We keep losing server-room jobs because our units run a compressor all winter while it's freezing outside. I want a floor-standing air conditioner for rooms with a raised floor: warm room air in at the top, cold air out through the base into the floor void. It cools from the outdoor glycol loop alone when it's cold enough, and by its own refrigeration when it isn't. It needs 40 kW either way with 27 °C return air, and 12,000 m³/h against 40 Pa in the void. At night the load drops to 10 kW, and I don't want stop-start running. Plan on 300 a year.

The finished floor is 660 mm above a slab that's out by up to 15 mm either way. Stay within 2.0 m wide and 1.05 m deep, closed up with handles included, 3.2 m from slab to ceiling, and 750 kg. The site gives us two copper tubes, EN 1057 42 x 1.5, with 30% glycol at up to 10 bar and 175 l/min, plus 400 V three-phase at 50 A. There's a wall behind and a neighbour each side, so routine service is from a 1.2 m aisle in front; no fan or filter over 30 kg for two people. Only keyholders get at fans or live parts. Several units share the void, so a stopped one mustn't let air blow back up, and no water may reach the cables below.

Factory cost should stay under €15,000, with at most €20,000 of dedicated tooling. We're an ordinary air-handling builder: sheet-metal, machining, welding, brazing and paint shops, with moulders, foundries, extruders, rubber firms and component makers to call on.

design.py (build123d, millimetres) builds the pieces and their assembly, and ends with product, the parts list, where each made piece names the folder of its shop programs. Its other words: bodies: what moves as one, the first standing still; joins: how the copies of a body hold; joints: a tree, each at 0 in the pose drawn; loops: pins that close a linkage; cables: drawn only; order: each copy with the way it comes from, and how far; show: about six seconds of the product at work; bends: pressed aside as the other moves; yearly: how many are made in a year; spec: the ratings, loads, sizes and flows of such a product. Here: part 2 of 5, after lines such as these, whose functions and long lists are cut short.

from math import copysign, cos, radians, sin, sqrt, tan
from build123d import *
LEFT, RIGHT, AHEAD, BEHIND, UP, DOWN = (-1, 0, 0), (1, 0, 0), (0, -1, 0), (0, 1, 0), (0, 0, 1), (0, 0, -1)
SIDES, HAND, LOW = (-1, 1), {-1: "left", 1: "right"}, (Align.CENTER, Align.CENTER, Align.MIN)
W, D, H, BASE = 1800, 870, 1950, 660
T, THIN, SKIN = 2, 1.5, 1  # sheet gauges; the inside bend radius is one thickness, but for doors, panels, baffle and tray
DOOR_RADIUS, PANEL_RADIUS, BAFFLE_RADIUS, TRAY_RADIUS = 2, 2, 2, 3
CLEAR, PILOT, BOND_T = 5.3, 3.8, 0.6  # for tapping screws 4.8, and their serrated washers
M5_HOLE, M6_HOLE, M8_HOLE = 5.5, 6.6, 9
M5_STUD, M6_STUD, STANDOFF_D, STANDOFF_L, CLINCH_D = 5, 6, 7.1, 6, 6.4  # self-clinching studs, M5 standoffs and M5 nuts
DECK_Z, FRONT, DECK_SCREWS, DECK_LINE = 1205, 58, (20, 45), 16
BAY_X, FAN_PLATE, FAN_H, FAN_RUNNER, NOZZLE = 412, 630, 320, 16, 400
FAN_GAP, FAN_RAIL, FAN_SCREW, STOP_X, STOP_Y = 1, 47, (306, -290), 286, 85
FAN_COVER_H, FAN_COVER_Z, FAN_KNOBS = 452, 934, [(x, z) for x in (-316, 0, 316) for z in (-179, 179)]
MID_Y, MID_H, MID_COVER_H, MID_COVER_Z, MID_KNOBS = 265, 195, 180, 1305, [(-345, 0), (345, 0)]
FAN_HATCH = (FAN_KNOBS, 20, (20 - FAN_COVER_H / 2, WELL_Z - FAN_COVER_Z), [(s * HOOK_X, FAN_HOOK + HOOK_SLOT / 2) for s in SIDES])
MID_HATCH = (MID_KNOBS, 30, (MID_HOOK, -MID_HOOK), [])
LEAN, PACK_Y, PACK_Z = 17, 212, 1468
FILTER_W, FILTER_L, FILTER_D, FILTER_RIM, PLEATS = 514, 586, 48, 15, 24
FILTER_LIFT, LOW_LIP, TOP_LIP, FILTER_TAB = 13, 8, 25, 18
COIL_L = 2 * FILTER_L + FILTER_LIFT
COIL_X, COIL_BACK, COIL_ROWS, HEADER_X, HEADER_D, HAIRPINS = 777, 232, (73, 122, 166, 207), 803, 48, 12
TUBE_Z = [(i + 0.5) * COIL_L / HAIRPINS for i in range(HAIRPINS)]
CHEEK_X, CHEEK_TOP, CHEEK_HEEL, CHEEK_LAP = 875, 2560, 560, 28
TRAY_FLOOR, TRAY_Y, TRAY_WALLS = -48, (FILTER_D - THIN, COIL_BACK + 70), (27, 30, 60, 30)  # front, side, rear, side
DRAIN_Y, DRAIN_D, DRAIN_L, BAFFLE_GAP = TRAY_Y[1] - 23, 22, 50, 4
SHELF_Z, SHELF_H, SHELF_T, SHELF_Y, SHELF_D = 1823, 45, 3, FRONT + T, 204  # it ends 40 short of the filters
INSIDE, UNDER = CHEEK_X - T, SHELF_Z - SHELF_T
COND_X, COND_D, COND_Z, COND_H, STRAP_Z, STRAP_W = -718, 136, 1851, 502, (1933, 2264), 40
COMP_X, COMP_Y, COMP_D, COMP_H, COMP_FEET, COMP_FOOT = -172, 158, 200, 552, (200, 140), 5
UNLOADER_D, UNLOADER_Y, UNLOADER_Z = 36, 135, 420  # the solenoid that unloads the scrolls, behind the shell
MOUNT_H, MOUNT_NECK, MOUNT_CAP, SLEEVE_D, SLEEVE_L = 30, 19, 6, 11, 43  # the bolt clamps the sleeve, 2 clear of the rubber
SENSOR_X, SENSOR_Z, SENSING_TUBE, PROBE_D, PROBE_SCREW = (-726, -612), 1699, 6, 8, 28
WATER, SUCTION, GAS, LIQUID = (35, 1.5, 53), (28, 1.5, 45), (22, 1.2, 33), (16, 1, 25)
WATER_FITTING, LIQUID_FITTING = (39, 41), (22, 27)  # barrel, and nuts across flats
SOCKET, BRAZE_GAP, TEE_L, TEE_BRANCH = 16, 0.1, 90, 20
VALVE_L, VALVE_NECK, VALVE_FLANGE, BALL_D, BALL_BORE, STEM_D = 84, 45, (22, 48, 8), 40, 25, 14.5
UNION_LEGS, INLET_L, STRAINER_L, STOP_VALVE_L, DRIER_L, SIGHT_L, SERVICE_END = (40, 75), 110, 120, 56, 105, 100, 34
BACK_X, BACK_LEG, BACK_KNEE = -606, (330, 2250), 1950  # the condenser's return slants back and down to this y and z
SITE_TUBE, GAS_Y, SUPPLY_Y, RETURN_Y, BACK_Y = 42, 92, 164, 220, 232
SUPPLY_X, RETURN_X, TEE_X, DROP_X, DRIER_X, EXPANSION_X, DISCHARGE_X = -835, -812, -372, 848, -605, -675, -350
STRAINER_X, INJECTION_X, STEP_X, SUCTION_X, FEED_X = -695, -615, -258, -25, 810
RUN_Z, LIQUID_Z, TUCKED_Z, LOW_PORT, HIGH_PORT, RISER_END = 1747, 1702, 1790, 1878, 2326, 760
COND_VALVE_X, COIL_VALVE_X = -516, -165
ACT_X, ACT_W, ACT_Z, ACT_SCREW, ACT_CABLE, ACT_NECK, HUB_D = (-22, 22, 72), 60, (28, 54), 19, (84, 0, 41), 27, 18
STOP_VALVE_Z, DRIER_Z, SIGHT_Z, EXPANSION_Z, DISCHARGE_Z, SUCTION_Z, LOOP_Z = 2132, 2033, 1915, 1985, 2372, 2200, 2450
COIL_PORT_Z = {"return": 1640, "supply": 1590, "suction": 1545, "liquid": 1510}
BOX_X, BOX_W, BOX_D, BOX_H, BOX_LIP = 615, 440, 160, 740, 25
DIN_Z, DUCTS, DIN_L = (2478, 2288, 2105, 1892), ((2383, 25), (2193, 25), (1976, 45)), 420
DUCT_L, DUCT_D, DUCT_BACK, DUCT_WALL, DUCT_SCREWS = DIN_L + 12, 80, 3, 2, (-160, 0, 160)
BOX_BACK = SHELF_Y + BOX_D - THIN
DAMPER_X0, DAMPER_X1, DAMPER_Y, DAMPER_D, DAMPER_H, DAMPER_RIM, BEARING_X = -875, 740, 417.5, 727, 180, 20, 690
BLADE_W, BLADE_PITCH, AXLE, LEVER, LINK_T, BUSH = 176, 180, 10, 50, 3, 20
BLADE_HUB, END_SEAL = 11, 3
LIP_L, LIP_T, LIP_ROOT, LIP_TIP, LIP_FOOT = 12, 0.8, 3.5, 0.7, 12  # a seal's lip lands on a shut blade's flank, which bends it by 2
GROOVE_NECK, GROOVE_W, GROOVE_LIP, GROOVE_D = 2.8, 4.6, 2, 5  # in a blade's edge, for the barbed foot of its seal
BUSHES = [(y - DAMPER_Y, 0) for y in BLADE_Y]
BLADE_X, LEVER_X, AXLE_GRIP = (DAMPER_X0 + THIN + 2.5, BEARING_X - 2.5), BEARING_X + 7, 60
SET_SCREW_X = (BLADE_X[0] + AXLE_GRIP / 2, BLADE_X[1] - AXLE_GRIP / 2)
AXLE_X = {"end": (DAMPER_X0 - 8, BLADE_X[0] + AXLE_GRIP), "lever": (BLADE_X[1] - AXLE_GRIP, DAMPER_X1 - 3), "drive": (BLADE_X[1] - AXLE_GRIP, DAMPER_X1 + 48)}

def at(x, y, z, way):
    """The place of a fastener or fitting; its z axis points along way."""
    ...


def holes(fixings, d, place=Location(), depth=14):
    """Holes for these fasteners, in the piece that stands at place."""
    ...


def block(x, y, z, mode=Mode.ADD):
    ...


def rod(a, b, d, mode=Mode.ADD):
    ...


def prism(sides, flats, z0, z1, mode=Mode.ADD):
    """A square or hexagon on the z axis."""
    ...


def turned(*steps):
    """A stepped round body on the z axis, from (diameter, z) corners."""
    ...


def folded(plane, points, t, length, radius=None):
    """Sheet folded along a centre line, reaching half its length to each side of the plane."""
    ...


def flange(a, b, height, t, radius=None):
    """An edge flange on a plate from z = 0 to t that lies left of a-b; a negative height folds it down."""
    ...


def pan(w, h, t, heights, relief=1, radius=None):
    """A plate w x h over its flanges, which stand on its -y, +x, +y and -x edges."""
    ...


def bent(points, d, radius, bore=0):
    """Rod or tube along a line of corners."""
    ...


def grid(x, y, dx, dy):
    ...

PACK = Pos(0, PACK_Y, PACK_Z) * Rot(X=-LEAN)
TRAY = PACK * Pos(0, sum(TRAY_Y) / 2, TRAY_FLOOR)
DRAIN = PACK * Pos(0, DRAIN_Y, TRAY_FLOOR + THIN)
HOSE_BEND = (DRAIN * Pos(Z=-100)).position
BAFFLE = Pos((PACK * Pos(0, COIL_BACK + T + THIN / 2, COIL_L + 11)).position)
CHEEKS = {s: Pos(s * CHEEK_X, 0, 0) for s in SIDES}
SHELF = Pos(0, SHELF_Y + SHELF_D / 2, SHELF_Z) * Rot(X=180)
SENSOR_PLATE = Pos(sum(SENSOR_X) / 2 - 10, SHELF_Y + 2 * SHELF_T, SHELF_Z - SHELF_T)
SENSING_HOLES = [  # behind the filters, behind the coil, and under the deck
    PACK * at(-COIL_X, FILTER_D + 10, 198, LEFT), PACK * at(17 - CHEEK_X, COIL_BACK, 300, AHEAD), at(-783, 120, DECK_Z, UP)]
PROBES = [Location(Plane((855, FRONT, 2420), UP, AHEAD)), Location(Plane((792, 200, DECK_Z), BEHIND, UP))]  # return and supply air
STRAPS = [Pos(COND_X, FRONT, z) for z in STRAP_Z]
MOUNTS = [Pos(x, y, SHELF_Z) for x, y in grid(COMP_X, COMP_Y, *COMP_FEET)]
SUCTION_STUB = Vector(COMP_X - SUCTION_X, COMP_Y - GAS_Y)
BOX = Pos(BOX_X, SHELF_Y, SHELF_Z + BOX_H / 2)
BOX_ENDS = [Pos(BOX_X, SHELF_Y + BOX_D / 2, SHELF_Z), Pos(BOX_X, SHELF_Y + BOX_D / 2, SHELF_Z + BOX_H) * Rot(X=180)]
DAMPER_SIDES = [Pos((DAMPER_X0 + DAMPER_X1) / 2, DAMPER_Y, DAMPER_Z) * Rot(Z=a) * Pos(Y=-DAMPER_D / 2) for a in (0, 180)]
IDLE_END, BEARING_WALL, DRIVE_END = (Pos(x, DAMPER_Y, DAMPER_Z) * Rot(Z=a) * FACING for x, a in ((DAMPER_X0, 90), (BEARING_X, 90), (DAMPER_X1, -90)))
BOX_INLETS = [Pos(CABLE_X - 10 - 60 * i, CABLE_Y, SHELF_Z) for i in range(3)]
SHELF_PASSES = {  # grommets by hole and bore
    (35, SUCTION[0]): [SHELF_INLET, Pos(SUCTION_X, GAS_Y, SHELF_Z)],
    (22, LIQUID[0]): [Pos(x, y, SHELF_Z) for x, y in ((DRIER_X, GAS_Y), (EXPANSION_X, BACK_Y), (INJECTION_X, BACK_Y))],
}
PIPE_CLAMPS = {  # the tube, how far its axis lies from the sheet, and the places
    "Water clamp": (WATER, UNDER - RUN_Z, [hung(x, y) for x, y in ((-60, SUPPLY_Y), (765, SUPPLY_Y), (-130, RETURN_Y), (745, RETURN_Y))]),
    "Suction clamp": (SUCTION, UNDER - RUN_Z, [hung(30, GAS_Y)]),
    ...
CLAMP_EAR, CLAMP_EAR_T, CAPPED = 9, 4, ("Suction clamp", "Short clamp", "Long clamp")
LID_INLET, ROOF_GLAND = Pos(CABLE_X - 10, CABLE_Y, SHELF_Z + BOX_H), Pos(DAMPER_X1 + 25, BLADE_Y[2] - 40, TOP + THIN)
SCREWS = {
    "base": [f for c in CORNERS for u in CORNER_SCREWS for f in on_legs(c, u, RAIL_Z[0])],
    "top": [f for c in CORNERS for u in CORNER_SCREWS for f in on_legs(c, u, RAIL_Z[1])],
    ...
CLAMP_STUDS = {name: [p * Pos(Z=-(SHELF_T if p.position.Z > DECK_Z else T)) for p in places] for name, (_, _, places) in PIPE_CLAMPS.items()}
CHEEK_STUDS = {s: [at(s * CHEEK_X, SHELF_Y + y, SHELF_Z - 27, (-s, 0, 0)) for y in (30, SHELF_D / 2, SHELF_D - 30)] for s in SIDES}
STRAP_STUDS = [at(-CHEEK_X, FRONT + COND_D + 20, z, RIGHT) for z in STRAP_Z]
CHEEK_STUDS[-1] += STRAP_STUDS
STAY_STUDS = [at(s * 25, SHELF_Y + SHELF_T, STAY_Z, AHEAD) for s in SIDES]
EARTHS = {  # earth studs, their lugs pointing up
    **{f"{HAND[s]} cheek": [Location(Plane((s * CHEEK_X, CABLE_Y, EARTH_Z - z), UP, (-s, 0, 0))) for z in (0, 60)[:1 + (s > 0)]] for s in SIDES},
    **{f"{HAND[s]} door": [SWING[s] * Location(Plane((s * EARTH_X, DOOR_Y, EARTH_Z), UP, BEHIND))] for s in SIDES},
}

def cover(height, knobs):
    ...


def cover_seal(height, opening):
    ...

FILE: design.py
def make_middle_cover():
    return cover(MID_COVER_H, MID_KNOBS)


def make_fan_cover_seal():
    return cover_seal(FAN_COVER_H, FAN_HATCH)

def make_middle_cover_seal():
    return cover_seal(MID_COVER_H, MID_HATCH)


def make_fan_mount():
    """Plate, inlet nozzle, struts and motor of the plug fan. It slides on the plate's folded edges, drawn by its front struts."""
    half = FAN_PLATE / 2
    with BuildPart() as fan:
        block((-half, half), (-half, half), (-T, 0))
        holes([Pos()], NOZZLE)
        add(turned((NOZZLE, 0), (335, -18), (300, -50), (296, -75), (300, -75), (304, -51), (338, -20), (NOZZLE + 4, -T), (NOZZLE + 4, 0)))
        add(turned((0, -FAN_H), (200, -FAN_H), (200, -282), (30.2, -282), (30.2, -295), (50.2, -295), (50.2, -312), (0, -312)))
        for x, y in grid(0, 0, 2, 2):
            add(bent([(255 * x, 255 * y, -1), (235 * x, 235 * y, -302), (60 * x, 60 * y, -302)], 16, 50))
        block((-400, 400), (-400, 400), (0, 10), Mode.SUBTRACT)
        for s in SIDES:
            x, y = s * FAN_SCREW[0], FAN_SCREW[1]
            block((s * (half - T), s * half), (-half, half), (-FAN_RUNNER, 0))
            block((s * (STOP_X - 8), s * (STOP_X + 8)), (0, 10), (1 - FAN_RUNNER, 0))  # meets the stop knob when the fan is half out
            rod((x, y, 0), (x, y, -FAN_RUNNER), 16)
            rod((x, y, -T), (x, y, -FAN_RUNNER), 6, Mode.SUBTRACT)
    return fan.part


def make_fan_impeller():
    with BuildPart() as wheel:
        add(turned((308, -65), (330, -105), (400, -130), (500, -138), (500, -141), (398, -133), (326, -107), (304, -65)))
        add(turned((0, -200), (130, -200), (170, -268), (500, -268), (500, -271), (170, -271), (170, -281),
                   (30, -281), (30, -295.1), (50, -295.1), (50, -311.9), (0, -311.9)))
        with BuildSketch(Plane.XY.offset(-269)):
            with BuildLine():
                with PolarLocations(0, 7):
                    add(ThreePointArc((170, 0), (180, 85), (150, 190), mode=Mode.PRIVATE))
            trace(line_width=3)
        blades = extrude(amount=170, mode=Mode.PRIVATE)
        add(blades & turned((328, -106), (399, -131.5), (500, -139.5), (500, -270), (328, -270)))
    return wheel.part


# ---------------------------------------------------------------- coil pack
def slope_y(depth, z):
    """Where the plane that lies depth behind the filters' face passes the height z."""
    return PACK_Y + depth / cos(radians(LEAN)) + (z - PACK_Z) * tan(radians(LEAN))


def cheek(side):
    """Side wall that carries the coil, the tray and the shelf. Its rear flange stops air from passing round the coil,
    and leads what drips from the bends and headers down into the tray."""
    low, front, rim = DECK_Z + 2 * T, FRONT + 2 * T, TRAY_FLOOR + TRAY_WALLS[1] + 2
    knee, foot = (Vector(p.Y, p.Z) for z in (TRAY_FLOOR, rim) for p in [(PACK * Pos(0, COIL_BACK - T, z)).position])
    head = Vector(slope_y(COIL_BACK - T, CHEEK_TOP), CHEEK_TOP)
    with BuildPart() as flat:
        with BuildSketch():
            Polygon((front, low), (CHEEK_HEEL, low), (CHEEK_HEEL, low + 20), knee, head, (front, CHEEK_TOP), align=None)
        extrude(amount=T)
        add(flange((front + 2, low), (CHEEK_HEEL, low), -24, T))
        add(flange(foot, head - (head - foot).normalized() * 24, CHEEK_X - COIL_X + CHEEK_LAP, T))
        add(flange((front, CHEEK_TOP), (front, low + 2), 35, T))
    with BuildPart() as wall:
        add(Plane.YZ * flat.part)
        with Locations(CHEEKS[-1].inverse() * PACK):  # a tongue dips into the tray; the water passes under it
            block((8 - CHEEK_X, CHEEK_LAP - COIL_X), (COIL_BACK, COIL_BACK + T), (TRAY_FLOOR + 6, rim))
        if side > 0:
            mirror(about=Plane.YZ, mode=Mode.REPLACE)
        holes(SCREWS["cheeks"] + SCREWS["coil"] + SCREWS["tray ends"] + SCREWS["cheek clamp"], CLEAR, CHEEKS[side])
        holes(SCREWS["baffle"] + SCREWS["straps"] + SCREWS["ties"] + SCREWS["probes"], PILOT, CHEEKS[side])
        holes(SENSING_HOLES[1:2], SENSING_TUBE, CHEEKS[side])
        holes(PROBES[:1], PROBE_D + 0.5, CHEEKS[side])
        holes(CHEEK_STUDS[side] + EARTHS[f"{HAND[side]} cheek"], M6_STUD, CHEEKS[side])
    return wall.part


def make_left_cheek():
    return cheek(-1)


def make_right_cheek():
    return cheek(1)

def make_top_baffle():
    leg, back = Vector(0, -48).rotate(Axis.Z, -LEAN), D - BAFFLE_GAP - THIN / 2 - BAFFLE.position.Y
    with BuildPart() as baffle:
        add(folded(Plane.YZ, [leg, (0, 0), (back, 0), (back, -22)], THIN, 2 * INSIDE, BAFFLE_RADIUS))
        holes(SCREWS["baffle"], CLEAR, BAFFLE)
    return baffle.part


def make_condensate_tray():
    """From cheek to cheek, under the bends and headers too, and 70 past the coil's wet face, where a high wall catches the splash."""
    with BuildPart() as tray:  # its corners are TIG-welded shut, and the beads left out
        add(pan(2 * INSIDE, TRAY_Y[1] - TRAY_Y[0], THIN, TRAY_WALLS, 0.2, TRAY_RADIUS))
        holes(SCREWS["tray"], CLEAR, TRAY)
        holes(SCREWS["tray ends"], PILOT, TRAY)
        holes([DRAIN], DRAIN_D + 0.2, TRAY)
    return tray.part


def make_drain_stub():
    return turned((DRAIN_D, 0), (DRAIN_D, -DRAIN_L), (DRAIN_D - 3, -DRAIN_L), (DRAIN_D - 3, 0))


def make_drain_hose():
    # Its loop is the trap against the fans' suction
    trap = [(0, HOSE_BEND.Y + y, z) for y, z in ((0, 850), (90, 850), (90, 1000), (180, 1000), (180, BASE))]
    return bent([(DRAIN * Pos(Z=-20)).position, HOSE_BEND, *trap], DRAIN_D + 6, 45, DRAIN_D - 1)


def make_hose_clip():
    r = DRAIN_D / 2 + 3
    with BuildPart() as clip:
        add(ring(2 * r - 0.4, 2 * r + 1.2, -4.5, 4.5))
        for s in SIDES:  # the ears that pliers open it by
            block((r - 0.3, r + 9), (s * 3, s * 3.8), (-4.5, 4.5))
    return clip.part


def filter_rail(lip):
    y, z = FILTER_D - THIN / 2, -THIN / 2
    with BuildPart() as rail:
        add(folded(Plane.YZ, [(-2.5, lip), (-2.5, z), (y, z), (y, -20)], THIN, 2 * COIL_X - 6))
        holes(SCREWS["low rail"], CLEAR, PACK)
    return rail.part


def make_filter_rail():
    return filter_rail(LOW_LIP)


def make_top_filter_rail():
    return filter_rail(TOP_LIP)


def make_filter():
    rim = FILTER_RIM
    pitch = (FILTER_W - 2 * rim + 2) / PLEATS
    zigzag = [(rim - 1 - FILTER_W / 2 + i * pitch / 2, 2 if i % 2 else FILTER_D - 6) for i in range(2 * PLEATS + 1)]
    with BuildPart() as cassette:
        block((-FILTER_W / 2, FILTER_W / 2), (0, FILTER_D), (0, FILTER_L))
        block((rim - FILTER_W / 2, FILTER_W / 2 - rim), (0, FILTER_D), (rim, FILTER_L - rim), Mode.SUBTRACT)
        with BuildSketch():
            Polygon(*zigzag, *[(x, y + 4) for x, y in reversed(zigzag)], align=None)
        extrude(amount=FILTER_L, dir=UP)
        block((-20, 20), (-FILTER_TAB, 0), (rim - T, rim))  # pull tab
    return cassette.part

def make_coil_casing():
    # Casing and fins of both coils; the fins are drawn on the two faces only, at a coarse pitch
    length, x = COIL_L, COIL_X - T
    with BuildPart() as coil:
        block((-COIL_X, COIL_X), (FILTER_D, COIL_BACK), (0, length))
        block((-COIL_X, COIL_X), (FILTER_D, FILTER_D + T), (TRAY_FLOOR + 5, length + 18))
        for s in SIDES:  # the end plates stand forward to locate the filters
            block((s * x, s * COIL_X), (FILTER_D / 2, FILTER_D), (0, length))
            block((s * x, s * COIL_X), (FILTER_D, COIL_BACK - 3), (TRAY_FLOOR + 5, 0))  # and down into the tray, against bypass
        block((-x, x), (FILTER_D + T, COIL_BACK - T), (T, length - T), Mode.SUBTRACT)
        block((30 - x, x - 30), (FILTER_D + T, COIL_BACK), (T, length - T), Mode.SUBTRACT)
        block((30 - x, x - 30), (FILTER_D, COIL_BACK), (T, length - TOP_LIP), Mode.SUBTRACT)  # the filters lie on this rim
        with BuildSketch():
            with Locations((0, FILTER_D + 6), (0, COIL_BACK - 8)):
                with GridLocations(20, 1, 74, 1):
                    Rectangle(1, 12)
        extrude(amount=length)
        holes([at(0, y, z, RIGHT) for y in COIL_ROWS for z in TUBE_Z], 16, depth=W)
        holes(SCREWS["coil"] + SCREWS["low rail"] + SCREWS["high rail"] + SCREWS["tray"], PILOT, PACK)
        holes(SENSING_HOLES[:1], SENSING_TUBE, PACK)
    return coil.part


def hairpins(rows, start):
    """Each tube of a coil is (line, outside, bore, bend radius)."""
    x, radius = -COIL_X - 30, (rows[1] - rows[0]) / 2
    return [([(start, rows[0], z), (x, rows[0], z), (x, rows[1], z), (HEADER_X, rows[1], z)], 16, 15, radius) for z in TUBE_Z]


def in_pack(*spots):
    return [(PACK.inverse() * Pos(p)).position for p in spots]


def header(row, port, y, size):
    """A header, and its branch that ends in an upright socket."""
    top = COIL_PORT_Z[port] + SOCKET
    z = top - 45
    branch = in_pack((DROP_X, y, top), (DROP_X, y, z), (DROP_X, slope_y(row, z), z), (HEADER_X, slope_y(row, z), z))
    return [([(HEADER_X, row, 22), (HEADER_X, row, COIL_L - 22)], HEADER_D, HEADER_D - 3, 0), (branch, size[0] + 3, size[0] - 2 * size[1], 25)]


def coil_tubes(tubes, fittings, ports):
    with BuildPart() as coil:
        add([bent(line, d, radius) for line, d, _, radius in tubes] + fittings)
        add([bent(line, bore, radius) for line, _, bore, radius in tubes], mode=Mode.SUBTRACT)
        for port, x, y, size in ports:
            holes([Pos(x, y, COIL_PORT_Z[port] + SOCKET)], size[0] + BRAZE_GAP, PACK, 2 * SOCKET)
    return coil.part


def header_caps(row):
    return [Pos(HEADER_X, row, z) * pin(HEADER_D, -1, 1) for z in (21, COIL_L - 21)]


def make_water_coil():
    front, rear = COIL_ROWS[:2]
    with BuildPart() as cocks:  # an air vent on each header, and a drain cock that empties the coil into the tray
        for row in (front, rear):
            rod((HEADER_X, row, COIL_L - 21), (HEADER_X, row, COIL_L - 8), 12)
        with Locations((HEADER_X, front)):
            add(turned((0, 21), (18, 21), (18, -14), (10, -14), (10, -28), (6, -28), (6, -10), (0, -10)))
        block((HEADER_X - 4, HEADER_X + 4), (front - 26, front), (-4, 4))
    tubes = hairpins((front, rear), HEADER_X) + header(front, "return", RETURN_Y, WATER) + header(rear, "supply", SUPPLY_Y, WATER)
    return coil_tubes(tubes, [*cocks.solids(), *header_caps(front), *header_caps(rear)],
                      [("return", DROP_X, RETURN_Y, WATER), ("supply", DROP_X, SUPPLY_Y, WATER)])


def make_evaporator():
    """A distributor shares the refrigerant out, through a thin lead to each circuit."""
    front, rear = COIL_ROWS[2:]
    top, end = COIL_PORT_Z["liquid"] + SOCKET, COIL_X + 5
    inlet = in_pack((FEED_X, GAS_Y, top), (FEED_X, GAS_Y, top - 48), (DROP_X, GAS_Y, top - 48)) + [(DROP_X, front, 2), (FEED_X, front, 2), (FEED_X, front, 22)]
    spots = sorted((Vector(14, 0).rotate(Axis.Z, 360 * (i + 0.25) / HAIRPINS) + (FEED_X, front) for i in range(HAIRPINS)), key=lambda p: p.X)
    leads = [([(p.X, p.Y, 32), (p.X, p.Y, z), (COIL_X + 1, front, z)], 5, 3.6, 6) for p, z in zip(spots, TUBE_Z)]
    distributor = Pos(FEED_X, front) * turned((0, 18), (22, 18), (38, 26), (38, 36), (0, 36), (0, 33), (35, 33), (35, 27), (14, 21), (0, 21))
    ends = [at(end, front, z, RIGHT) * pin(16, 0, 1) for z in TUBE_Z]
    tubes = hairpins((front, rear), end) + header(rear, "suction", GAS_Y, SUCTION) + [(inlet, 19, 14, 14)] + leads
    return coil_tubes(tubes, [distributor, *ends, *header_caps(rear)], [("suction", DROP_X, GAS_Y, SUCTION), ("liquid", FEED_X, GAS_Y, LIQUID)])


# ---------------------------------------------------------------- shelf, compressor and condenser
def make_shelf():
    with BuildPart() as shelf:
        add(pan(2 * INSIDE, SHELF_D, SHELF_T, [SHELF_H] * 4))
        holes([Pos(TEE_X, SUPPLY_Y, SHELF_Z), Pos(RETURN_X, RETURN_Y, SHELF_Z)], WATER[0] + 12, SHELF)
        for (d, _), places in SHELF_PASSES.items():
            holes(places, d, SHELF)
        holes(MOUNTS + [at(-570, SHELF_Y, SHELF_Z - 24, AHEAD)], M8_HOLE, SHELF)
        holes(CHEEK_STUDS[-1] + CHEEK_STUDS[1], M6_HOLE, SHELF)
        holes(STAY_STUDS + [p for studs in CLAMP_STUDS.values() for p in studs], M6_STUD, SHELF)
        holes(SCREWS["sensor plate"] + SCREWS["box"] + SCREWS["shelf clamp"], CLEAR, SHELF)
        holes(BOX_INLETS, 50, SHELF)
    return shelf.part


def make_sensor_plate():
    with BuildPart() as plate:
        add(folded(Plane.YZ, [(75, -T / 2), (T / 2, -T / 2), (T / 2, -140)], T, 176))
        with BuildSketch(SENSOR_PLATE.inverse() * Pos(DRIER_X + 20, GAS_Y, SHELF_Z)):  # clears the liquid line's grommet
            SlotCenterToCenter(40, 30)
        extrude(amount=-2 * SHELF_T, mode=Mode.SUBTRACT)
        holes(SCREWS["sensor plate"], PILOT, SENSOR_PLATE)
        holes(SCREWS["sensors"], CLEAR, SENSOR_PLATE)
    return plate.part


def make_air_pressure_switch():
    with BuildPart() as switch:
        add(turned((0, 0), (76, 0), (76, 14), (84, 14), (84, 22), (66, 22), (62, 48), (54, 52), (24, 52), (24, 55), (0, 55)))
        with PolarLocations(38, 6):
            Cylinder(5, 26, align=LOW)
        holes([Pos(x, 0) for x in (-15, 15)], PILOT, depth=34)
    return switch.part


def make_air_probe():
    with BuildPart() as probe:
        block((-20, 20), (-14, 14), (0, 26))
        block((-PROBE_SCREW - 8, PROBE_SCREW + 8), (-14, 14), (0, 3))
        fillet(probe.edges().filter_by(Axis.Z).group_by(Axis.X)[0] + probe.edges().filter_by(Axis.Z).group_by(Axis.X)[-1], 5)
        rod((0, 0, 0), (0, 0, -200), PROBE_D)
        holes([Pos(s * PROBE_SCREW, 0) for s in SIDES], CLEAR)
    return probe.part


def pipe_probe(size):
    """A temperature probe in its spring clip."""
    r = size[0] / 2
    with BuildPart() as probe:
        add(ring(2 * r - 0.2, 2 * r + 1, -5, 5))
        block((-2 * r, 0), (-0.8 * r, 0.8 * r), (-5, 5), Mode.SUBTRACT)
        rod((r + 2.2, 0, -8), (r + 2.2, 0, 8), 4)
    return probe.part


def make_condenser():
    # Brazed plate pack in its jacket; each side's channels are drawn as one
    with BuildPart() as pack:
        block((-INSIDE - COND_X, 0), (0, COND_D), (0, COND_H))
        fillet(pack.edges(), 5)
        block((-200, 37 - CHEEK_X - COND_X), (0, 14), (0, COND_H), Mode.SUBTRACT)  # the jacket clears the cheek's flange
        block((10 - INSIDE - COND_X, -30), (20, COND_D - 20), (SHELF_Z - COND_Z, 0))
        for y, sizes in ((GAS_Y, (LIQUID, GAS)), (SUPPLY_Y, (WATER, WATER))):
            y -= FRONT
            block((-110, -25), (y - 21, y + 21), (5, COND_H - 4), Mode.SUBTRACT)
            for z, (d, wall, _) in zip((LOW_PORT - COND_Z, HIGH_PORT - COND_Z), sizes):
                spigot = d == WATER[0] and z < COND_H / 2  # for the inlet union; the other ports are sockets
                rod((0, y, z), (SOCKET + 2, y, z), d if spigot else d + 5)
                rod((-30, y, z), (SOCKET + 2, y, z), d - 2 * wall, Mode.SUBTRACT)
                if not spigot:
                    rod((2, y, z), (SOCKET + 2, y, z), d + BRAZE_GAP, Mode.SUBTRACT)
    return pack.part


def make_condenser_strap():
    x, y, wall = THIN / 2, COND_D + THIN / 2, -INSIDE - COND_X + THIN / 2
    with BuildPart() as strap:
        add(folded(Plane.XY, [(wall + 10, -x), (x, -x), (x, y), (wall, y), (wall, y + 32)], THIN, STRAP_W))
        holes(SCREWS["straps"] + [STRAPS[0] * at(0, 50, 0, RIGHT)], CLEAR, STRAPS[0])
        holes(STRAP_STUDS, M6_HOLE, STRAPS[0])
    return strap.part


def make_compressor():
    r = COMP_D / 2
    with BuildPart() as shell:
        rod((0, 0, 4), (0, 0, COMP_H), COMP_D)
        fillet(shell.edges().filter_by(GeomType.CIRCLE), 24)
        for z in (36, COMP_H - 90, COMP_H - 42):  # the seams of its caps
            rod((0, 0, z), (0, 0, z + 6), COMP_D + 4)
        with BuildSketch():
            RectangleRounded(COMP_FEET[0] + 44, COMP_FEET[1] + 44, 22)
            with Locations(*grid(0, 0, *COMP_FEET)):
                Circle(MOUNT_NECK / 2, mode=Mode.SUBTRACT)
        extrude(amount=COMP_FOOT)
        with BuildSketch(Plane.YZ.offset(20 - r)):  # terminal box
            with Locations((-35, 330)):
                RectangleRounded(100, 125, 12)
        extrude(amount=-85)
        rod((0, 0, 95), (-14, -r - 12, 95), 26)  # oil port
        rod((0, -25, 95), (-r - 22, -25, 95), 34)  # oil sight glass
        rod((0, 0, UNLOADER_Z), (0, UNLOADER_Y, UNLOADER_Z), UNLOADER_D)
        stubs = [((0, 0, z), way * (r + 22) + (0, 0, z), size[0]) for way, size, level in (
            (Vector(LEFT), GAS, DISCHARGE_Z), (-SUCTION_STUB.normalized(), SUCTION, SUCTION_Z)) for z in [level - SHELF_Z - MOUNT_H]]
        for a, b, d in stubs:
            rod(a, b, d)
        rod((0, 0, 60), (0, 0, COMP_H - 18), COMP_D - 30, Mode.SUBTRACT)  # scrolls and motor are left out
        for a, b, d in stubs:
            rod(a, b, d - 4, Mode.SUBTRACT)
    return shell.part


def service_valve(size, distance):
    """An angle valve on a stub of the compressor, with a capped port for gauges and charging, and a port for a transducer."""
    d, reach = size[0], distance - COMP_D / 2 - 22 + SOCKET
    with BuildPart() as valve:
        prism(6, d + 10, -22, SERVICE_END)
        rod((0, 0, 0), (reach, 0, 0), d + 6)
        rod((0, 0, -22), (0, 0, -42), 16)
        rod((0, 0, -8), (-d / 2 - 18, 0, -8), 12)
        rod((0, 0, 0), (reach, 0, 0), d - 6, Mode.SUBTRACT)
        rod((0, 0, -14), (0, 0, SERVICE_END), d - 3, Mode.SUBTRACT)
        rod((0, 0, 0), (0, 0, -42), 4, Mode.SUBTRACT)
        rod((0, 0, -30), (0, 0, -42), 10, Mode.SUBTRACT)
        rod((0, 0, SERVICE_END - SOCKET), (0, 0, SERVICE_END), d + BRAZE_GAP, Mode.SUBTRACT)
        rod((reach - SOCKET, 0, 0), (reach, 0, 0), d + BRAZE_GAP, Mode.SUBTRACT)
    return valve.part


def make_discharge_valve():
    return service_valve(GAS, COMP_X - DISCHARGE_X)


def make_suction_valve():
    return service_valve(SUCTION, SUCTION_STUB.length)


def make_pressure_transducer():
    with BuildPart() as transducer:
        add(turned((0, -9), (10, -9), (10, 0), (18, 0), (18, 22), (12, 22), (12, 30), (0, 30)))
        prism(6, 21, 0, 8)
    return transducer.part


def make_rubber_mount():
    """Its neck passes through the compressor's foot, which so touches only rubber."""
    bore, top = SLEEVE_D + 1, MOUNT_H + COMP_FOOT
    return turned((bore, 0), (42, 0), (42, 10), (34, MOUNT_H), (MOUNT_NECK, MOUNT_H), (MOUNT_NECK, top), (MOUNT_NECK + 4, top),
                  (MOUNT_NECK, top + MOUNT_CAP), (bore, top + MOUNT_CAP))


# ---------------------------------------------------------------- pipework
PORT_X = COND_X + 2  # the bottom of the condenser's sockets
TEE_IN, VALVE_IN, STRAINER_IN, SERVICE_IN = (end - SOCKET for end in (TEE_L / 2, VALVE_L / 2, STRAINER_L / 2, SERVICE_END))
ELBOW = Vector(BACK_X, SUPPLY_Y, HIGH_PORT)
SLANT = (Vector(BACK_X, *BACK_LEG) - ELBOW).normalized()


def drop(y, z, port, x=DROP_X):
    return [(x, y, z), (x, y, COIL_PORT_Z[port])]


PIPES = {  # copper
    "supply_riser": (WATER, [(SUPPLY_X, SUPPLY_Y, RISER_END), (SUPPLY_X, SUPPLY_Y, RUN_Z), (STRAINER_X - STRAINER_IN, SUPPLY_Y, RUN_Z)]),
    "strainer_link": (WATER, [(STRAINER_X + STRAINER_IN, SUPPLY_Y, RUN_Z), (TEE_X - TEE_IN, SUPPLY_Y, RUN_Z)]),
    "valve_link": (WATER, [(TEE_X + TEE_IN, SUPPLY_Y, RUN_Z), (COIL_VALVE_X - VALVE_IN, SUPPLY_Y, RUN_Z)]),
    "coil_supply": (WATER, [(COIL_VALVE_X + VALVE_IN, SUPPLY_Y, RUN_Z), *drop(SUPPLY_Y, RUN_Z, "supply")]),
    "coil_return": (WATER, [(RETURN_X + TEE_BRANCH, RETURN_Y, RUN_Z), *drop(RETURN_Y, RUN_Z, "return")]),
    "return_riser": (WATER, [(RETURN_X, RETURN_Y, RISER_END), (RETURN_X, RETURN_Y, RUN_Z - TEE_IN)]),
    "condenser_supply": (WATER, [(TEE_X, SUPPLY_Y, RUN_Z + TEE_BRANCH), (TEE_X, SUPPLY_Y, LOW_PORT), (COND_VALVE_X + VALVE_IN, SUPPLY_Y, LOW_PORT)]),
    "condenser_link": (WATER, [(COND_VALVE_X - VALVE_IN, SUPPLY_Y, LOW_PORT), (PORT_X + INLET_L - SOCKET, SUPPLY_Y, LOW_PORT)]),
    "condenser_outlet": (WATER, [(PORT_X, SUPPLY_Y, HIGH_PORT), (BACK_X - UNION_LEGS[0] + SOCKET, SUPPLY_Y, HIGH_PORT)]),
    "condenser_return": (WATER, [tuple(ELBOW + SLANT * (UNION_LEGS[1] - SOCKET)), (BACK_X, *BACK_LEG), (RETURN_X, *BACK_LEG),
                                 (RETURN_X, RETURN_Y, BACK_KNEE), (RETURN_X, RETURN_Y, RUN_Z + TEE_IN)]),
    "hot_gas_line": (GAS, [(DISCHARGE_X, COMP_Y, DISCHARGE_Z + SERVICE_IN), (DISCHARGE_X, COMP_Y, LOOP_Z), (-200, COMP_Y, LOOP_Z), (-200, GAS_Y, LOOP_Z),
                           (-335, GAS_Y, LOOP_Z), (-585, GAS_Y, HIGH_PORT), (PORT_X, GAS_Y, HIGH_PORT)]),
    "liquid_loop": (LIQUID, [(PORT_X, GAS_Y, LOW_PORT), (DRIER_X - 50, GAS_Y, LOW_PORT), (DRIER_X - 50, GAS_Y, 2220), (DRIER_X, GAS_Y, 2220),
                             (DRIER_X, GAS_Y, STOP_VALVE_Z + STOP_VALVE_L / 2 - SOCKET)]),
    "liquid_link": (LIQUID, [(DRIER_X, GAS_Y, SIGHT_Z - SIGHT_L / 2 + SOCKET), (DRIER_X, GAS_Y, TUCKED_Z), (EXPANSION_X, BACK_Y, TUCKED_Z),
                             (EXPANSION_X, BACK_Y, EXPANSION_Z - 30)]),
    "injection_line": (LIQUID, [(INJECTION_X, BACK_Y, EXPANSION_Z - 30), (INJECTION_X, BACK_Y, TUCKED_Z), (-475, GAS_Y, TUCKED_Z),
                                (STEP_X, GAS_Y, TUCKED_Z), (STEP_X, GAS_Y, LIQUID_Z), *drop(GAS_Y, LIQUID_Z, "liquid", FEED_X)]),
    "suction_line": (SUCTION, [(SUCTION_X, GAS_Y, SUCTION_Z - SERVICE_IN), (SUCTION_X, GAS_Y, RUN_Z), *drop(GAS_Y, RUN_Z, "suction")]),
}


def make_pipe(name):
    (d, wall, radius), points = PIPES[name]
    return bent([Vector(p) - Vector(points[0]) for p in points], d, radius, d - 2 * wall)


def laid(name):
    return Pos(PIPES[name][1][0]) * make_pipe(name)

def sockets(size, length):
    """The bore of a fitting along z, with a socket for brazing at each end."""
    rod((0, 0, -length / 2), (0, 0, length / 2), size[0] - 2 * size[1], Mode.SUBTRACT)
    holes([Pos(Z=s * length / 2) for s in SIDES], size[0] + BRAZE_GAP, depth=2 * SOCKET)


def fitting(size, length, nuts):
    barrel, flats = WATER_FITTING if size == WATER else LIQUID_FITTING
    with BuildPart() as body:
        Cylinder(barrel / 2, length)
        for z0, z1 in nuts:
            prism(6, flats, z0, z1)
        sockets(size, length)
    return body.part


def make_union():
    """An elbow at the top of the water circuit, with its air vent; its nut sits on the slanted leg."""
    line = [(-UNION_LEGS[0], 0, 0), (0, 0, 0), SLANT * UNION_LEGS[1]]
    with BuildPart() as nut:
        prism(6, WATER_FITTING[1] + 2, UNION_LEGS[1] - 36, UNION_LEGS[1] - 14)
    with BuildPart() as union:
        add(bent(line, WATER_FITTING[0], 22))
        add(at(0, 0, 0, SLANT) * nut.part)
        add(Pos(X=-30) * turned((0, 0), (10, 0), (10, 26), (6, 26), (6, 30), (0, 30)))
        add(bent(line, WATER[0] - 2 * WATER[1], 22), mode=Mode.SUBTRACT)
        holes([at(*line[0], LEFT), at(*line[2], SLANT)], WATER[0] + BRAZE_GAP, depth=2 * SOCKET)
    return union.part


def make_inlet_union():
    return fitting(WATER, INLET_L, [(-48, -30), (-15, 15), (30, 48)])


def make_strainer():
    """Ahead of both valves. Its screen lies in the slanted leg, under a screw cap, and is left out."""
    leg = at(-20, 0, 0, (1, 0, -1))
    with BuildPart() as cap:
        Cylinder(15, 72, align=LOW)
        prism(6, 24, 72, 82)
    with BuildPart() as strainer:
        add(Rot(Y=90) * fitting(WATER, STRAINER_L, [(-STRAINER_L / 2, -46), (46, STRAINER_L / 2)]))
        add(leg * cap.part)
        add(leg * pin(24, 0, 68), mode=Mode.SUBTRACT)
        rod((-STRAINER_IN, 0, 0), (STRAINER_IN, 0, 0), WATER[0] - 2 * WATER[1], Mode.SUBTRACT)
    return strainer.part


def make_stop_valve():
    with BuildPart() as valve:
        add(fitting(LIQUID, STOP_VALVE_L, [(-20, 5)]))
        rod((0, 9, -6), (0, 34, -6), 16)  # the cap over its spindle
    return valve.part


def make_sight_glass():
    with BuildPart() as body:
        add(fitting(LIQUID, SIGHT_L, [(-45, -25), (-5, 30)]))
        rod((0, -9, 12), (0, -22, 12), 28)
        rod((0, -20, 12), (0, -22, 12), 18, Mode.SUBTRACT)
    return body.part


def make_filter_drier():
    low, high = SIGHT_Z + SIGHT_L / 2 - SOCKET - DRIER_Z, STOP_VALVE_Z - STOP_VALVE_L / 2 + SOCKET - DRIER_Z
    with BuildPart() as drier:
        Cylinder(31, DRIER_L)
        fillet(drier.edges().filter_by(GeomType.CIRCLE), 8)
        rod((0, 0, low), (0, 0, high), LIQUID[0])
        rod((0, 0, low), (0, 0, high), LIQUID[0] - 2, Mode.SUBTRACT)
    return drier.part

def make_expansion_valve():
    x, end = INJECTION_X - EXPANSION_X, -30 - SOCKET
    tail = [(0, 0, 0), (x, 0, 0), (x, 0, end)]
    with BuildPart() as valve:
        add(turned((0, end), (22, end), (22, -16), (30, -16), (30, 45), (0, 45)))
        add(bent(tail, LIQUID[0] + 3, 25))
        add(bent(tail, 11, 25), mode=Mode.SUBTRACT)
        rod((0, 0, end), (0, 0, 8), 13, Mode.SUBTRACT)
        holes([Pos(u, 0, end) for u in (0, x)], LIQUID[0] + BRAZE_GAP, depth=2 * SOCKET)
    return valve.part


def make_tee():
    end = TEE_BRANCH + SOCKET
    with BuildPart() as tee:
        Cylinder(WATER[0] / 2 + 2.5, TEE_L)
        rod((0, 0, 0), (end, 0, 0), WATER[0] + 4)
        sockets(WATER, TEE_L)
        rod((0, 0, 0), (TEE_BRANCH, 0, 0), WATER[0] - 2 * WATER[1] - 1, Mode.SUBTRACT)
        rod((TEE_BRANCH, 0, 0), (end, 0, 0), WATER[0] + BRAZE_GAP, Mode.SUBTRACT)
    return tee.part


def make_coupling():
    # Its lower socket takes the site's tube, EN 1057 42 mm
    d, site, bore = WATER[0] + BRAZE_GAP, SITE_TUBE + BRAZE_GAP, WATER[0] - 2 * WATER[1]
    return turned((d, SOCKET), (40, SOCKET), (40, 0), (47, -8), (47, -38), (site, -38), (site, -11), (39, -11), (bore, -3), (bore, 0), (d, 0))


def clamp_half(d, bore):
    """A rubber-lined half shell under the x axis, with an ear for a screw on each side."""
    ear = d / 2 + CLAMP_EAR
    with BuildPart() as half:
        rod((-8, 0, 0), (8, 0, 0), d + 6)
        block((-8, 8), (-ear - 6, ear + 6), (-CLAMP_EAR_T, 0))
        rod((-8, 0, 0), (8, 0, 0), d, Mode.SUBTRACT)
        block((-8, 8), (-d - 20, d + 20), (-0.1, d), Mode.SUBTRACT)
        holes([Pos(0, s * ear) for s in SIDES], bore)
    return half.part


def pipe_clamp(name):
    """On a tapped boss. Round a water pipe it is a rubber-lined band with its own screw; a thinner line lies in a half shell, under a cap."""
    (d, _, _), reach, places = PIPE_CLAMPS[name]
    with BuildPart() as clamp:
        rod((0, 0, 0), (0, 0, reach - d / 2 - 1), 10)
        rod((0, 0, 0), (0, 0, 14), 6, Mode.SUBTRACT)
        if name in CAPPED:
            add(Pos(Z=reach) * clamp_half(d, 5))
        else:
            add(at(0, 0, reach, RIGHT) * ring(d, d + 6, -8, 8))
            block((-8, 8), (-4, 4), (reach + d / 2 + 1, reach + d / 2 + 12))
    return [p * clamp.part for p in places]


def valve_flange(play=0, mode=Mode.ADD, z=0):
    w, length, t = VALVE_FLANGE
    with BuildSketch(Plane.XY.offset(z)) as flange:
        SlotOverall(length + play, w + play, rotation=90)
    extrude(flange.sketch, amount=t, mode=mode)


def make_valve_body():
    top = VALVE_NECK + VALVE_FLANGE[2]
    with BuildPart() as run:
        add(fitting(WATER, VALVE_L, [(-VALVE_L / 2, -VALVE_IN), (VALVE_IN, VALVE_L / 2)]))
        add(turned((BALL_BORE, -VALVE_IN), (38, -VALVE_IN), (BALL_D + 4, -12), (BALL_D + 4, 12), (38, VALVE_IN), (BALL_BORE, VALVE_IN)))
    with BuildPart() as body:
        add(Rot(Y=90) * run.part)
        rod((0, 0, 16), (0, 0, VALVE_NECK), 20)
        valve_flange(z=VALVE_NECK)
        Sphere(BALL_D / 2 + 0.05, mode=Mode.SUBTRACT)
        rod((0, 0, 0), (0, 0, top), STEM_D + 0.1, Mode.SUBTRACT)
        for s in SIDES:
            rod((0, s * ACT_SCREW, VALVE_NECK), (0, s * ACT_SCREW, top), 5, Mode.SUBTRACT)  # M5
    return body.part


def make_valve_ball():
    top = VALVE_NECK + ACT_NECK
    with BuildPart() as ball:
        Sphere(BALL_D / 2)
        rod((0, 0, 0), (0, 0, top), STEM_D)
        prism(4, AXLE, top, top + 20)
        rod((-BALL_D, 0, 0), (BALL_D, 0, 0), BALL_BORE, Mode.SUBTRACT)
    return ball.part


def make_actuator_neck():
    """Tapers from the actuator's base down to the valve's flange, which it takes in a recess."""
    with BuildPart() as neck:
        with BuildSketch():
            RectangleRounded(30, ACT_W - 6, 10)
        with BuildSketch(Plane.XY.offset(ACT_NECK)):
            with Locations((15, 0)):
                RectangleRounded(70, ACT_W - 2, 10)
        loft()
        valve_flange(0.4, Mode.SUBTRACT)
        holes([Pos()], STEM_D + 1.5, depth=2 * ACT_NECK)
        holes([Pos(0, s * ACT_SCREW) for s in SIDES], M5_HOLE, depth=2 * ACT_NECK)
    return neck.part


def make_actuator():
    """A low gear case with a round nose, and the motor's cover on its tail."""
    (nose, step, tail), (base, top), (x, _, z) = ACT_X, ACT_Z, ACT_CABLE
    with BuildPart() as case:
        block((nose, tail), (-ACT_W / 2, ACT_W / 2), (0, base))
        fillet(case.edges().filter_by(Axis.Z).group_by(Axis.X)[0], 16)
        fillet(case.edges().filter_by(Axis.Z).group_by(Axis.X)[-1], 6)
        with BuildSketch(Plane.XY.offset(base)):
            with Locations(((step + tail) / 2, 0)):
                RectangleRounded(tail - step - 2, ACT_W - 2, 5)
        extrude(amount=top - base)
        fillet(case.edges().group_by(Axis.Z)[-1], 3)
        rod((tail - 2, 0, z), (x, 0, z), 12)  # cable entry
        rod((step + 12, -16, top), (step + 12, -16, top + 2), 9)  # the button that frees the gear
        holes([Pos()], HUB_D + 0.2, depth=2 * base)
        rod((0, 0, 10), (0, 0, 18), HUB_D + 4, Mode.SUBTRACT)
        for s in SIDES:
            rod((0, s * ACT_SCREW, 3), (0, s * ACT_SCREW, base), 12, Mode.SUBTRACT)
            holes([Pos(0, s * ACT_SCREW)], M5_HOLE)
    return case.part


def hub(top):
    """The actuator's hollow shaft, for a square of 10."""
    with BuildPart() as shaft:
        add(turned((0, 0.5), (HUB_D, 0.5), (HUB_D, 10.1), (HUB_D + 3, 10.1), (HUB_D + 3, 17.9), (HUB_D, 17.9), (HUB_D, top), (0, top)))
        prism(4, AXLE + 0.1, 0, top, Mode.SUBTRACT)
    return shaft.part


def make_actuator_hub():
    low = ACT_Z[0] + 0.5
    with BuildPart() as shaft:
        add(hub(low))
        with BuildSketch(Plane.XY.offset(low)):  # the hand lever, which shows how the ball stands
            Circle(HUB_D / 2 + 2)
            with Locations((-10, 0)):
                SlotOverall(30, 10)
        extrude(amount=7)
    return shaft.part


def make_shaft_clamp():
    """On the damper actuator's hub: a U-bolt and two nuts draw the axle against a saddle."""
    low, leg = ACT_Z[0] + 0.5, 8.5
    z = low + 8
    with BuildPart() as nut:
        prism(6, 8, 0, 4.5)
    with BuildPart() as clamp:
        add(hub(low + 3))
        rod((0, 0, low), (0, 0, low + 3), 24)
        block((-13, -AXLE / 2), (-12.5, 12.5), (low, low + 16))
        add(bent([(-20, -leg, z), (leg, -leg, z), (leg, leg, z), (-20, leg, z)], 5, 5))
        add([at(-13, s * leg, z, LEFT) * nut.part for s in SIDES])
        prism(4, AXLE + 0.1, 0, low + 16, Mode.SUBTRACT)
    return clamp.part


def grommet(hole, bore, t):
    return turned((bore, 3), (hole + 8, 3), (hole + 8, 0), (hole, 0), (hole, -t), (hole + 4, -t), (hole, -t - 3), (bore, -t - 3))


def make_pipe_grommet():
    return grommet(50, WATER[0], T)


def make_hose_grommet():
    return grommet(35, DRAIN_D + 6, T)


def make_box_grommet():
    return grommet(40, 32, THIN)


def shelf_grommets(hole, bore):
    return each(SHELF_PASSES[hole, bore], grommet(hole, bore, SHELF_T))


# ---------------------------------------------------------------- switch box
def make_switch_box():
    x, front, back = (BOX_W - THIN) / 2, THIN / 2, BOX_D - THIN / 2
    half = [(BOX_W / 2 - BOX_LIP, front), (x, front), (x, back)]
    with BuildPart() as box:
        add(folded(Plane.XY, half + [(-u, v) for u, v in reversed(half)], THIN, BOX_H))
        holes(SCREWS["box ends"] + SCREWS["box rails"], CLEAR, BOX)
        holes([f for i in range(len(DUCTS)) for f in SCREWS[f"duct {i}"]], PILOT, BOX)
    return box.part


def box_end(place, inlets):
    with BuildPart() as end:
        add(pan(BOX_W - 2 * THIN, BOX_D - 2 * THIN, THIN, [20] * 4))
        holes(SCREWS["box ends"] + SCREWS["box"], PILOT, place)
        holes(inlets, 40, place)
    return end.part


def make_box_floor():
    return box_end(BOX_ENDS[0], BOX_INLETS)


def make_box_lid():
    return box_end(BOX_ENDS[1], [LID_INLET])


def make_din_rail():
    # Top-hat rail EN 60715, 35 x 7.5
    half = [(0, 13.5), (-6.5, 13.5), (-6.5, 17.5), (-7.5, 17.5), (-7.5, 12.5), (-1, 12.5)]
    with BuildPart() as rail:
        with BuildSketch(Plane.YZ):
            Polygon(*half, *[(y, -z) for y, z in reversed(half)], align=None)
        extrude(amount=DIN_L / 2, both=True)
        holes([at(s * (DIN_L / 2 - 10), 0, 0, AHEAD) for s in SIDES], PILOT)
    return rail.part


def duct(height):
    """Screwed on through its back; a bead inside the tips of its fingers holds the lid."""
    inner, tip = height / 2 - DUCT_WALL, DUCT_WALL - DUCT_D
    with BuildPart() as channel:
        block((-DUCT_L / 2, DUCT_L / 2), (tip, 0), (-height / 2, height / 2))
        block((-DUCT_L, DUCT_L), (tip + 3, -DUCT_BACK), (-inner, inner), Mode.SUBTRACT)
        block((-DUCT_L, DUCT_L), (tip, tip + 3), (0.7 - inner, inner - 0.7), Mode.SUBTRACT)
        with Locations((0, -42)), GridLocations(20, 1, 20, 1):
            Box(8, 56, height, mode=Mode.SUBTRACT)
        holes([at(x, 0, 0, AHEAD) for x in DUCT_SCREWS], CLEAR)
    return channel.part


def duct_lid(height):
    inner = height / 2 - DUCT_WALL
    half = [(-DUCT_WALL, height / 2), (0, height / 2), (0, inner - 0.8), (3.2, inner - 0.8), (3.6, inner - 0.1), (6, inner - 1), (6, inner - 1.8), (0, inner - 1.8)]
    with BuildPart() as lid:
        with BuildSketch(Plane.YZ):
            with Locations((DUCT_WALL - DUCT_D, 0)):
                Polygon(*half, *[(y, -z) for y, z in reversed(half)], align=None)
        extrude(amount=DUCT_L / 2, both=True)
    return lid.part


def device(w, h, d, nose, ways):
    """A case that snaps on the 35 mm rail: terminals in its shoulders, a nose of this height between them."""
    with BuildPart() as case:
        block((-w / 2, w / 2), (12 - d, 3), (-h / 2, h / 2))
        block((-w / 2, w / 2), (-d, 0), (-nose / 2, nose / 2))
        block((-w, w), (0, 1), (-17.5, 17.5), Mode.SUBTRACT)
        block((-w, w), (0, 3), (-17, 17), Mode.SUBTRACT)
        with Locations(*[(w * ((i + 0.5) / ways - 0.5), 12 - d, s * (h + nose) / 4) for i in range(ways) for s in SIDES]):
            Box(0.6 * w / ways, 12, (h - nose) / 3.5, mode=Mode.SUBTRACT)
    return case.part


DEVICES = {  # width, height, depth, nose, ways; rail; places along it
    "Controller": ((315, 120, 62, 88, 7), 0, [640]),
    "Power supply": ((56, 122, 110, 94, 2), 1, [470]),
    "Safety relay": ((56, 60, 90, 40, 3), 1, [535]),
    "Transformer": ((125, 122, 90, 90, 1), 1, [648]),
    "Network module": ((45, 78, 75, 50, 2), 1, [755]),
    "End bracket": ((8, 44, 35, 20, 1), 1, [581.5, 714.5]),
    "Motor breaker": ((45, 92, 88, 45, 3), 2, [478]),
    "Small breaker": ((45, 92, 88, 45, 3), 2, [524, 570, 616]),
    "Contactor": ((42, 56, 70, 32, 3), 2, [662, 705, 748]),
    "Phase monitor": ((22, 105, 85, 70, 1), 2, [785]),
    "Terminal block": ((230, 72, 55, 30, 24), 3, [565]),
    "Fuse holder": ((30, 82, 70, 45, 1), 3, [700, 734]),
    "Supply isolator": ((44, 60, 72, 30, 5), 3, [782]),
}


def make_device(name):
    with BuildPart() as case:
        add(device(*DEVICES[name][0]))
        w, _, d, nose, _ = DEVICES[name][0]
        with BuildSketch(Plane.XZ.offset(d)):
            if name == "Controller":
                with Locations((-45, 0)):
                    SlotOverall(135, 48)
            else:
                Rectangle(min(w / 2, 26), nose / 3)
        extrude(amount=3)
    return case.part


def clipped(name):
    case, (_, rail, places) = make_device(name), DEVICES[name]
    return [Pos(x, BOX_BACK - 7.5, DIN_Z[rail]) * case for x in places]


# ---------------------------------------------------------------- damper
def make_damper_side():
    length, y, z = DAMPER_X1 - DAMPER_X0, THIN / 2, (DAMPER_H - THIN) / 2
    with BuildPart() as side:
        add(folded(Plane.YZ, [(-DAMPER_RIM, z), (y, z), (y, -z), (26, -z)], THIN, length))
        block((-length / 2 - DAMPER_RIM, length / 2 + DAMPER_RIM), (-DAMPER_RIM, -3 * THIN), (z - y, z + y))
        holes(SCREWS["damper"], CLEAR, DAMPER_SIDES[0])
    return side.part


def damper_end(top, bushes, gap=0):
    """A cross wall with a tab for spot welds at each end, in which a gap lets the blades' seals pass."""
    x, y = DAMPER_D / 2 - 3 * THIN, DAMPER_H / 2
    with BuildPart() as wall:
        block((-x, x), (2 * THIN - y, y - 2 * THIN), (0, THIN))
        add(flange((x - 2, y - 2 * THIN), (2 - x, y - 2 * THIN), top, THIN))
        for s in SIDES:
            for a, b in [(6 - y, -gap / 2), (gap / 2, y - 6)] if gap else [(6 - y, y - 6)]:
                add(flange((s * x, s * a), (s * x, s * b), 22, THIN))
        holes([Pos(v) for v in bushes], BUSH + 0.4)
    return wall.part


def make_idle_end():
    return damper_end(-DAMPER_RIM - THIN, BUSHES, 52)


def make_bearing_wall():
    return damper_end(DAMPER_X1 - BEARING_X - 2, BUSHES)


def make_drive_end():
    with BuildPart() as end:
        add(damper_end(-DAMPER_RIM - THIN, BUSHES[2:3]))
        holes(SCREWS["damper actuator"], PILOT, DRIVE_END)
    return end.part


EDGE, LIP = BLADE_W / 2, BLADE_W / 2 - GROOVE_LIP
BLADE_HALF = [(1.8, -EDGE), (BLADE_HUB, -9), (BLADE_HUB, 9), (GROOVE_W / 2 + 2.2, EDGE), (GROOVE_NECK / 2, EDGE), (GROOVE_NECK / 2, LIP),
              (GROOVE_W / 2, LIP), (GROOVE_W / 2, EDGE - GROOVE_D)]
BLADE_OUTLINE = BLADE_HALF + [(-y, z) for y, z in reversed(BLADE_HALF)]
BLADE_VOIDS = [
    [(y * (AXLE + 0.4) / 2, z * (AXLE + 0.4) / 2) for y, z in ((-1, -1), (1, -1), (1, 1), (-1, 1))],
    *[[(s * y, s * z) for y, z in ((8.4, 9), (2.5, tip), (-2.5, tip), (-8.4, 9))] for s, tip in zip(SIDES, (60, 78))]]


def make_blade():
    with BuildPart() as blade:
        with BuildSketch(Plane.YZ.offset(BLADE_X[0])):
            Polygon(*BLADE_OUTLINE, align=None)
            for void in BLADE_VOIDS:
                Polygon(*void, align=None, mode=Mode.SUBTRACT)
        extrude(amount=BLADE_X[1] - BLADE_X[0])
        for x in SET_SCREW_X:
            rod((x, 0, 0), (x, -BLADE_HUB, 0), 5, Mode.SUBTRACT)  # M5
    return blade.part


def seal_lip(left, right):
    """The section of a thin back from right to left, and of the slanted lip that stands on it."""
    return [(right, 0), (right, LIP_T), (LIP_ROOT + LIP_T, LIP_T), (LIP_TIP + LIP_T, LIP_L), (LIP_TIP, LIP_L), (LIP_ROOT, LIP_T), (left, LIP_T), (left, 0)]


def make_blade_seal():
    """Its barbed foot is pushed into the blade's groove, and catches behind the lips."""
    stem, back = GROOVE_NECK / 2 - 0.05, LIP_ROOT + 1
    half = [(0.8, EDGE - GROOVE_D + 0.3), (stem + 0.7, LIP - 0.6), (stem + 0.7, LIP), (stem, LIP), (stem, EDGE)]
    with BuildPart() as seal:
        with BuildSketch(Plane.YZ.offset(BLADE_X[0])):
            Polygon(*half, *[(y, EDGE + z) for y, z in seal_lip(-back, back)], *[(-y, z) for y, z in reversed(half)], align=None)
        extrude(amount=BLADE_X[1] - BLADE_X[0])
    return seal.part


def make_side_seal():
    """Stuck on the frame, where the first or the last blade shuts on its lip."""
    with BuildPart() as seal:
        with BuildSketch(Plane.YZ.offset(BLADE_X[0] + 1)):
            Polygon(*[(-y, z) for z, y in seal_lip(0, LIP_FOOT)], align=None)
        extrude(amount=BLADE_X[1] - BLADE_X[0] - 2, dir=RIGHT)
    return seal.part


def make_end_seal():
    """Felt on an end wall, which the blades' ends brush."""
    with BuildPart() as seal:
        with BuildSketch():
            RectangleRounded(DAMPER_D - 10, 50, 3)
            with Locations(*BUSHES):
                Circle(13.5, mode=Mode.SUBTRACT)
        extrude(amount=END_SEAL)
    return seal.part


def axle(name):
    with BuildPart() as bar:
        block(AXLE_X[name], (-AXLE / 2, AXLE / 2), (-AXLE / 2, AXLE / 2))
    return bar.part


def make_end_axle():
    return axle("end")


def make_lever_axle():
    return axle("lever")


def make_drive_axle():
    return axle("drive")


def make_blade_bush():
    with BuildPart() as bush:
        add(turned((0, -2), (26, -2), (26, 0), (BUSH, 0), (BUSH, 7), (0, 7)))
        prism(4, AXLE + 0.1, -2, 8, Mode.SUBTRACT)
    return bush.part

def make_blade_lever():
    with BuildPart() as lever:
        with BuildSketch(Plane.YZ):
            with Locations((LEVER / 2, 0)):
                SlotCenterToCenter(LEVER, 26)
            Rectangle(AXLE + 0.2, AXLE + 0.2, rotation=45, mode=Mode.SUBTRACT)
            with Locations((LEVER, 0)):
                Circle(M6_STUD / 2, mode=Mode.SUBTRACT)
        extrude(amount=LINK_T)
    return lever.part


def make_blade_link():
    with BuildPart() as link:
        with BuildSketch(Plane.YZ):
            SlotCenterToCenter(3 * BLADE_PITCH, 20)
            with Locations(*BUSHES):
                Circle(3.2, mode=Mode.SUBTRACT)
        extrude(amount=LINK_T)
    return link.part
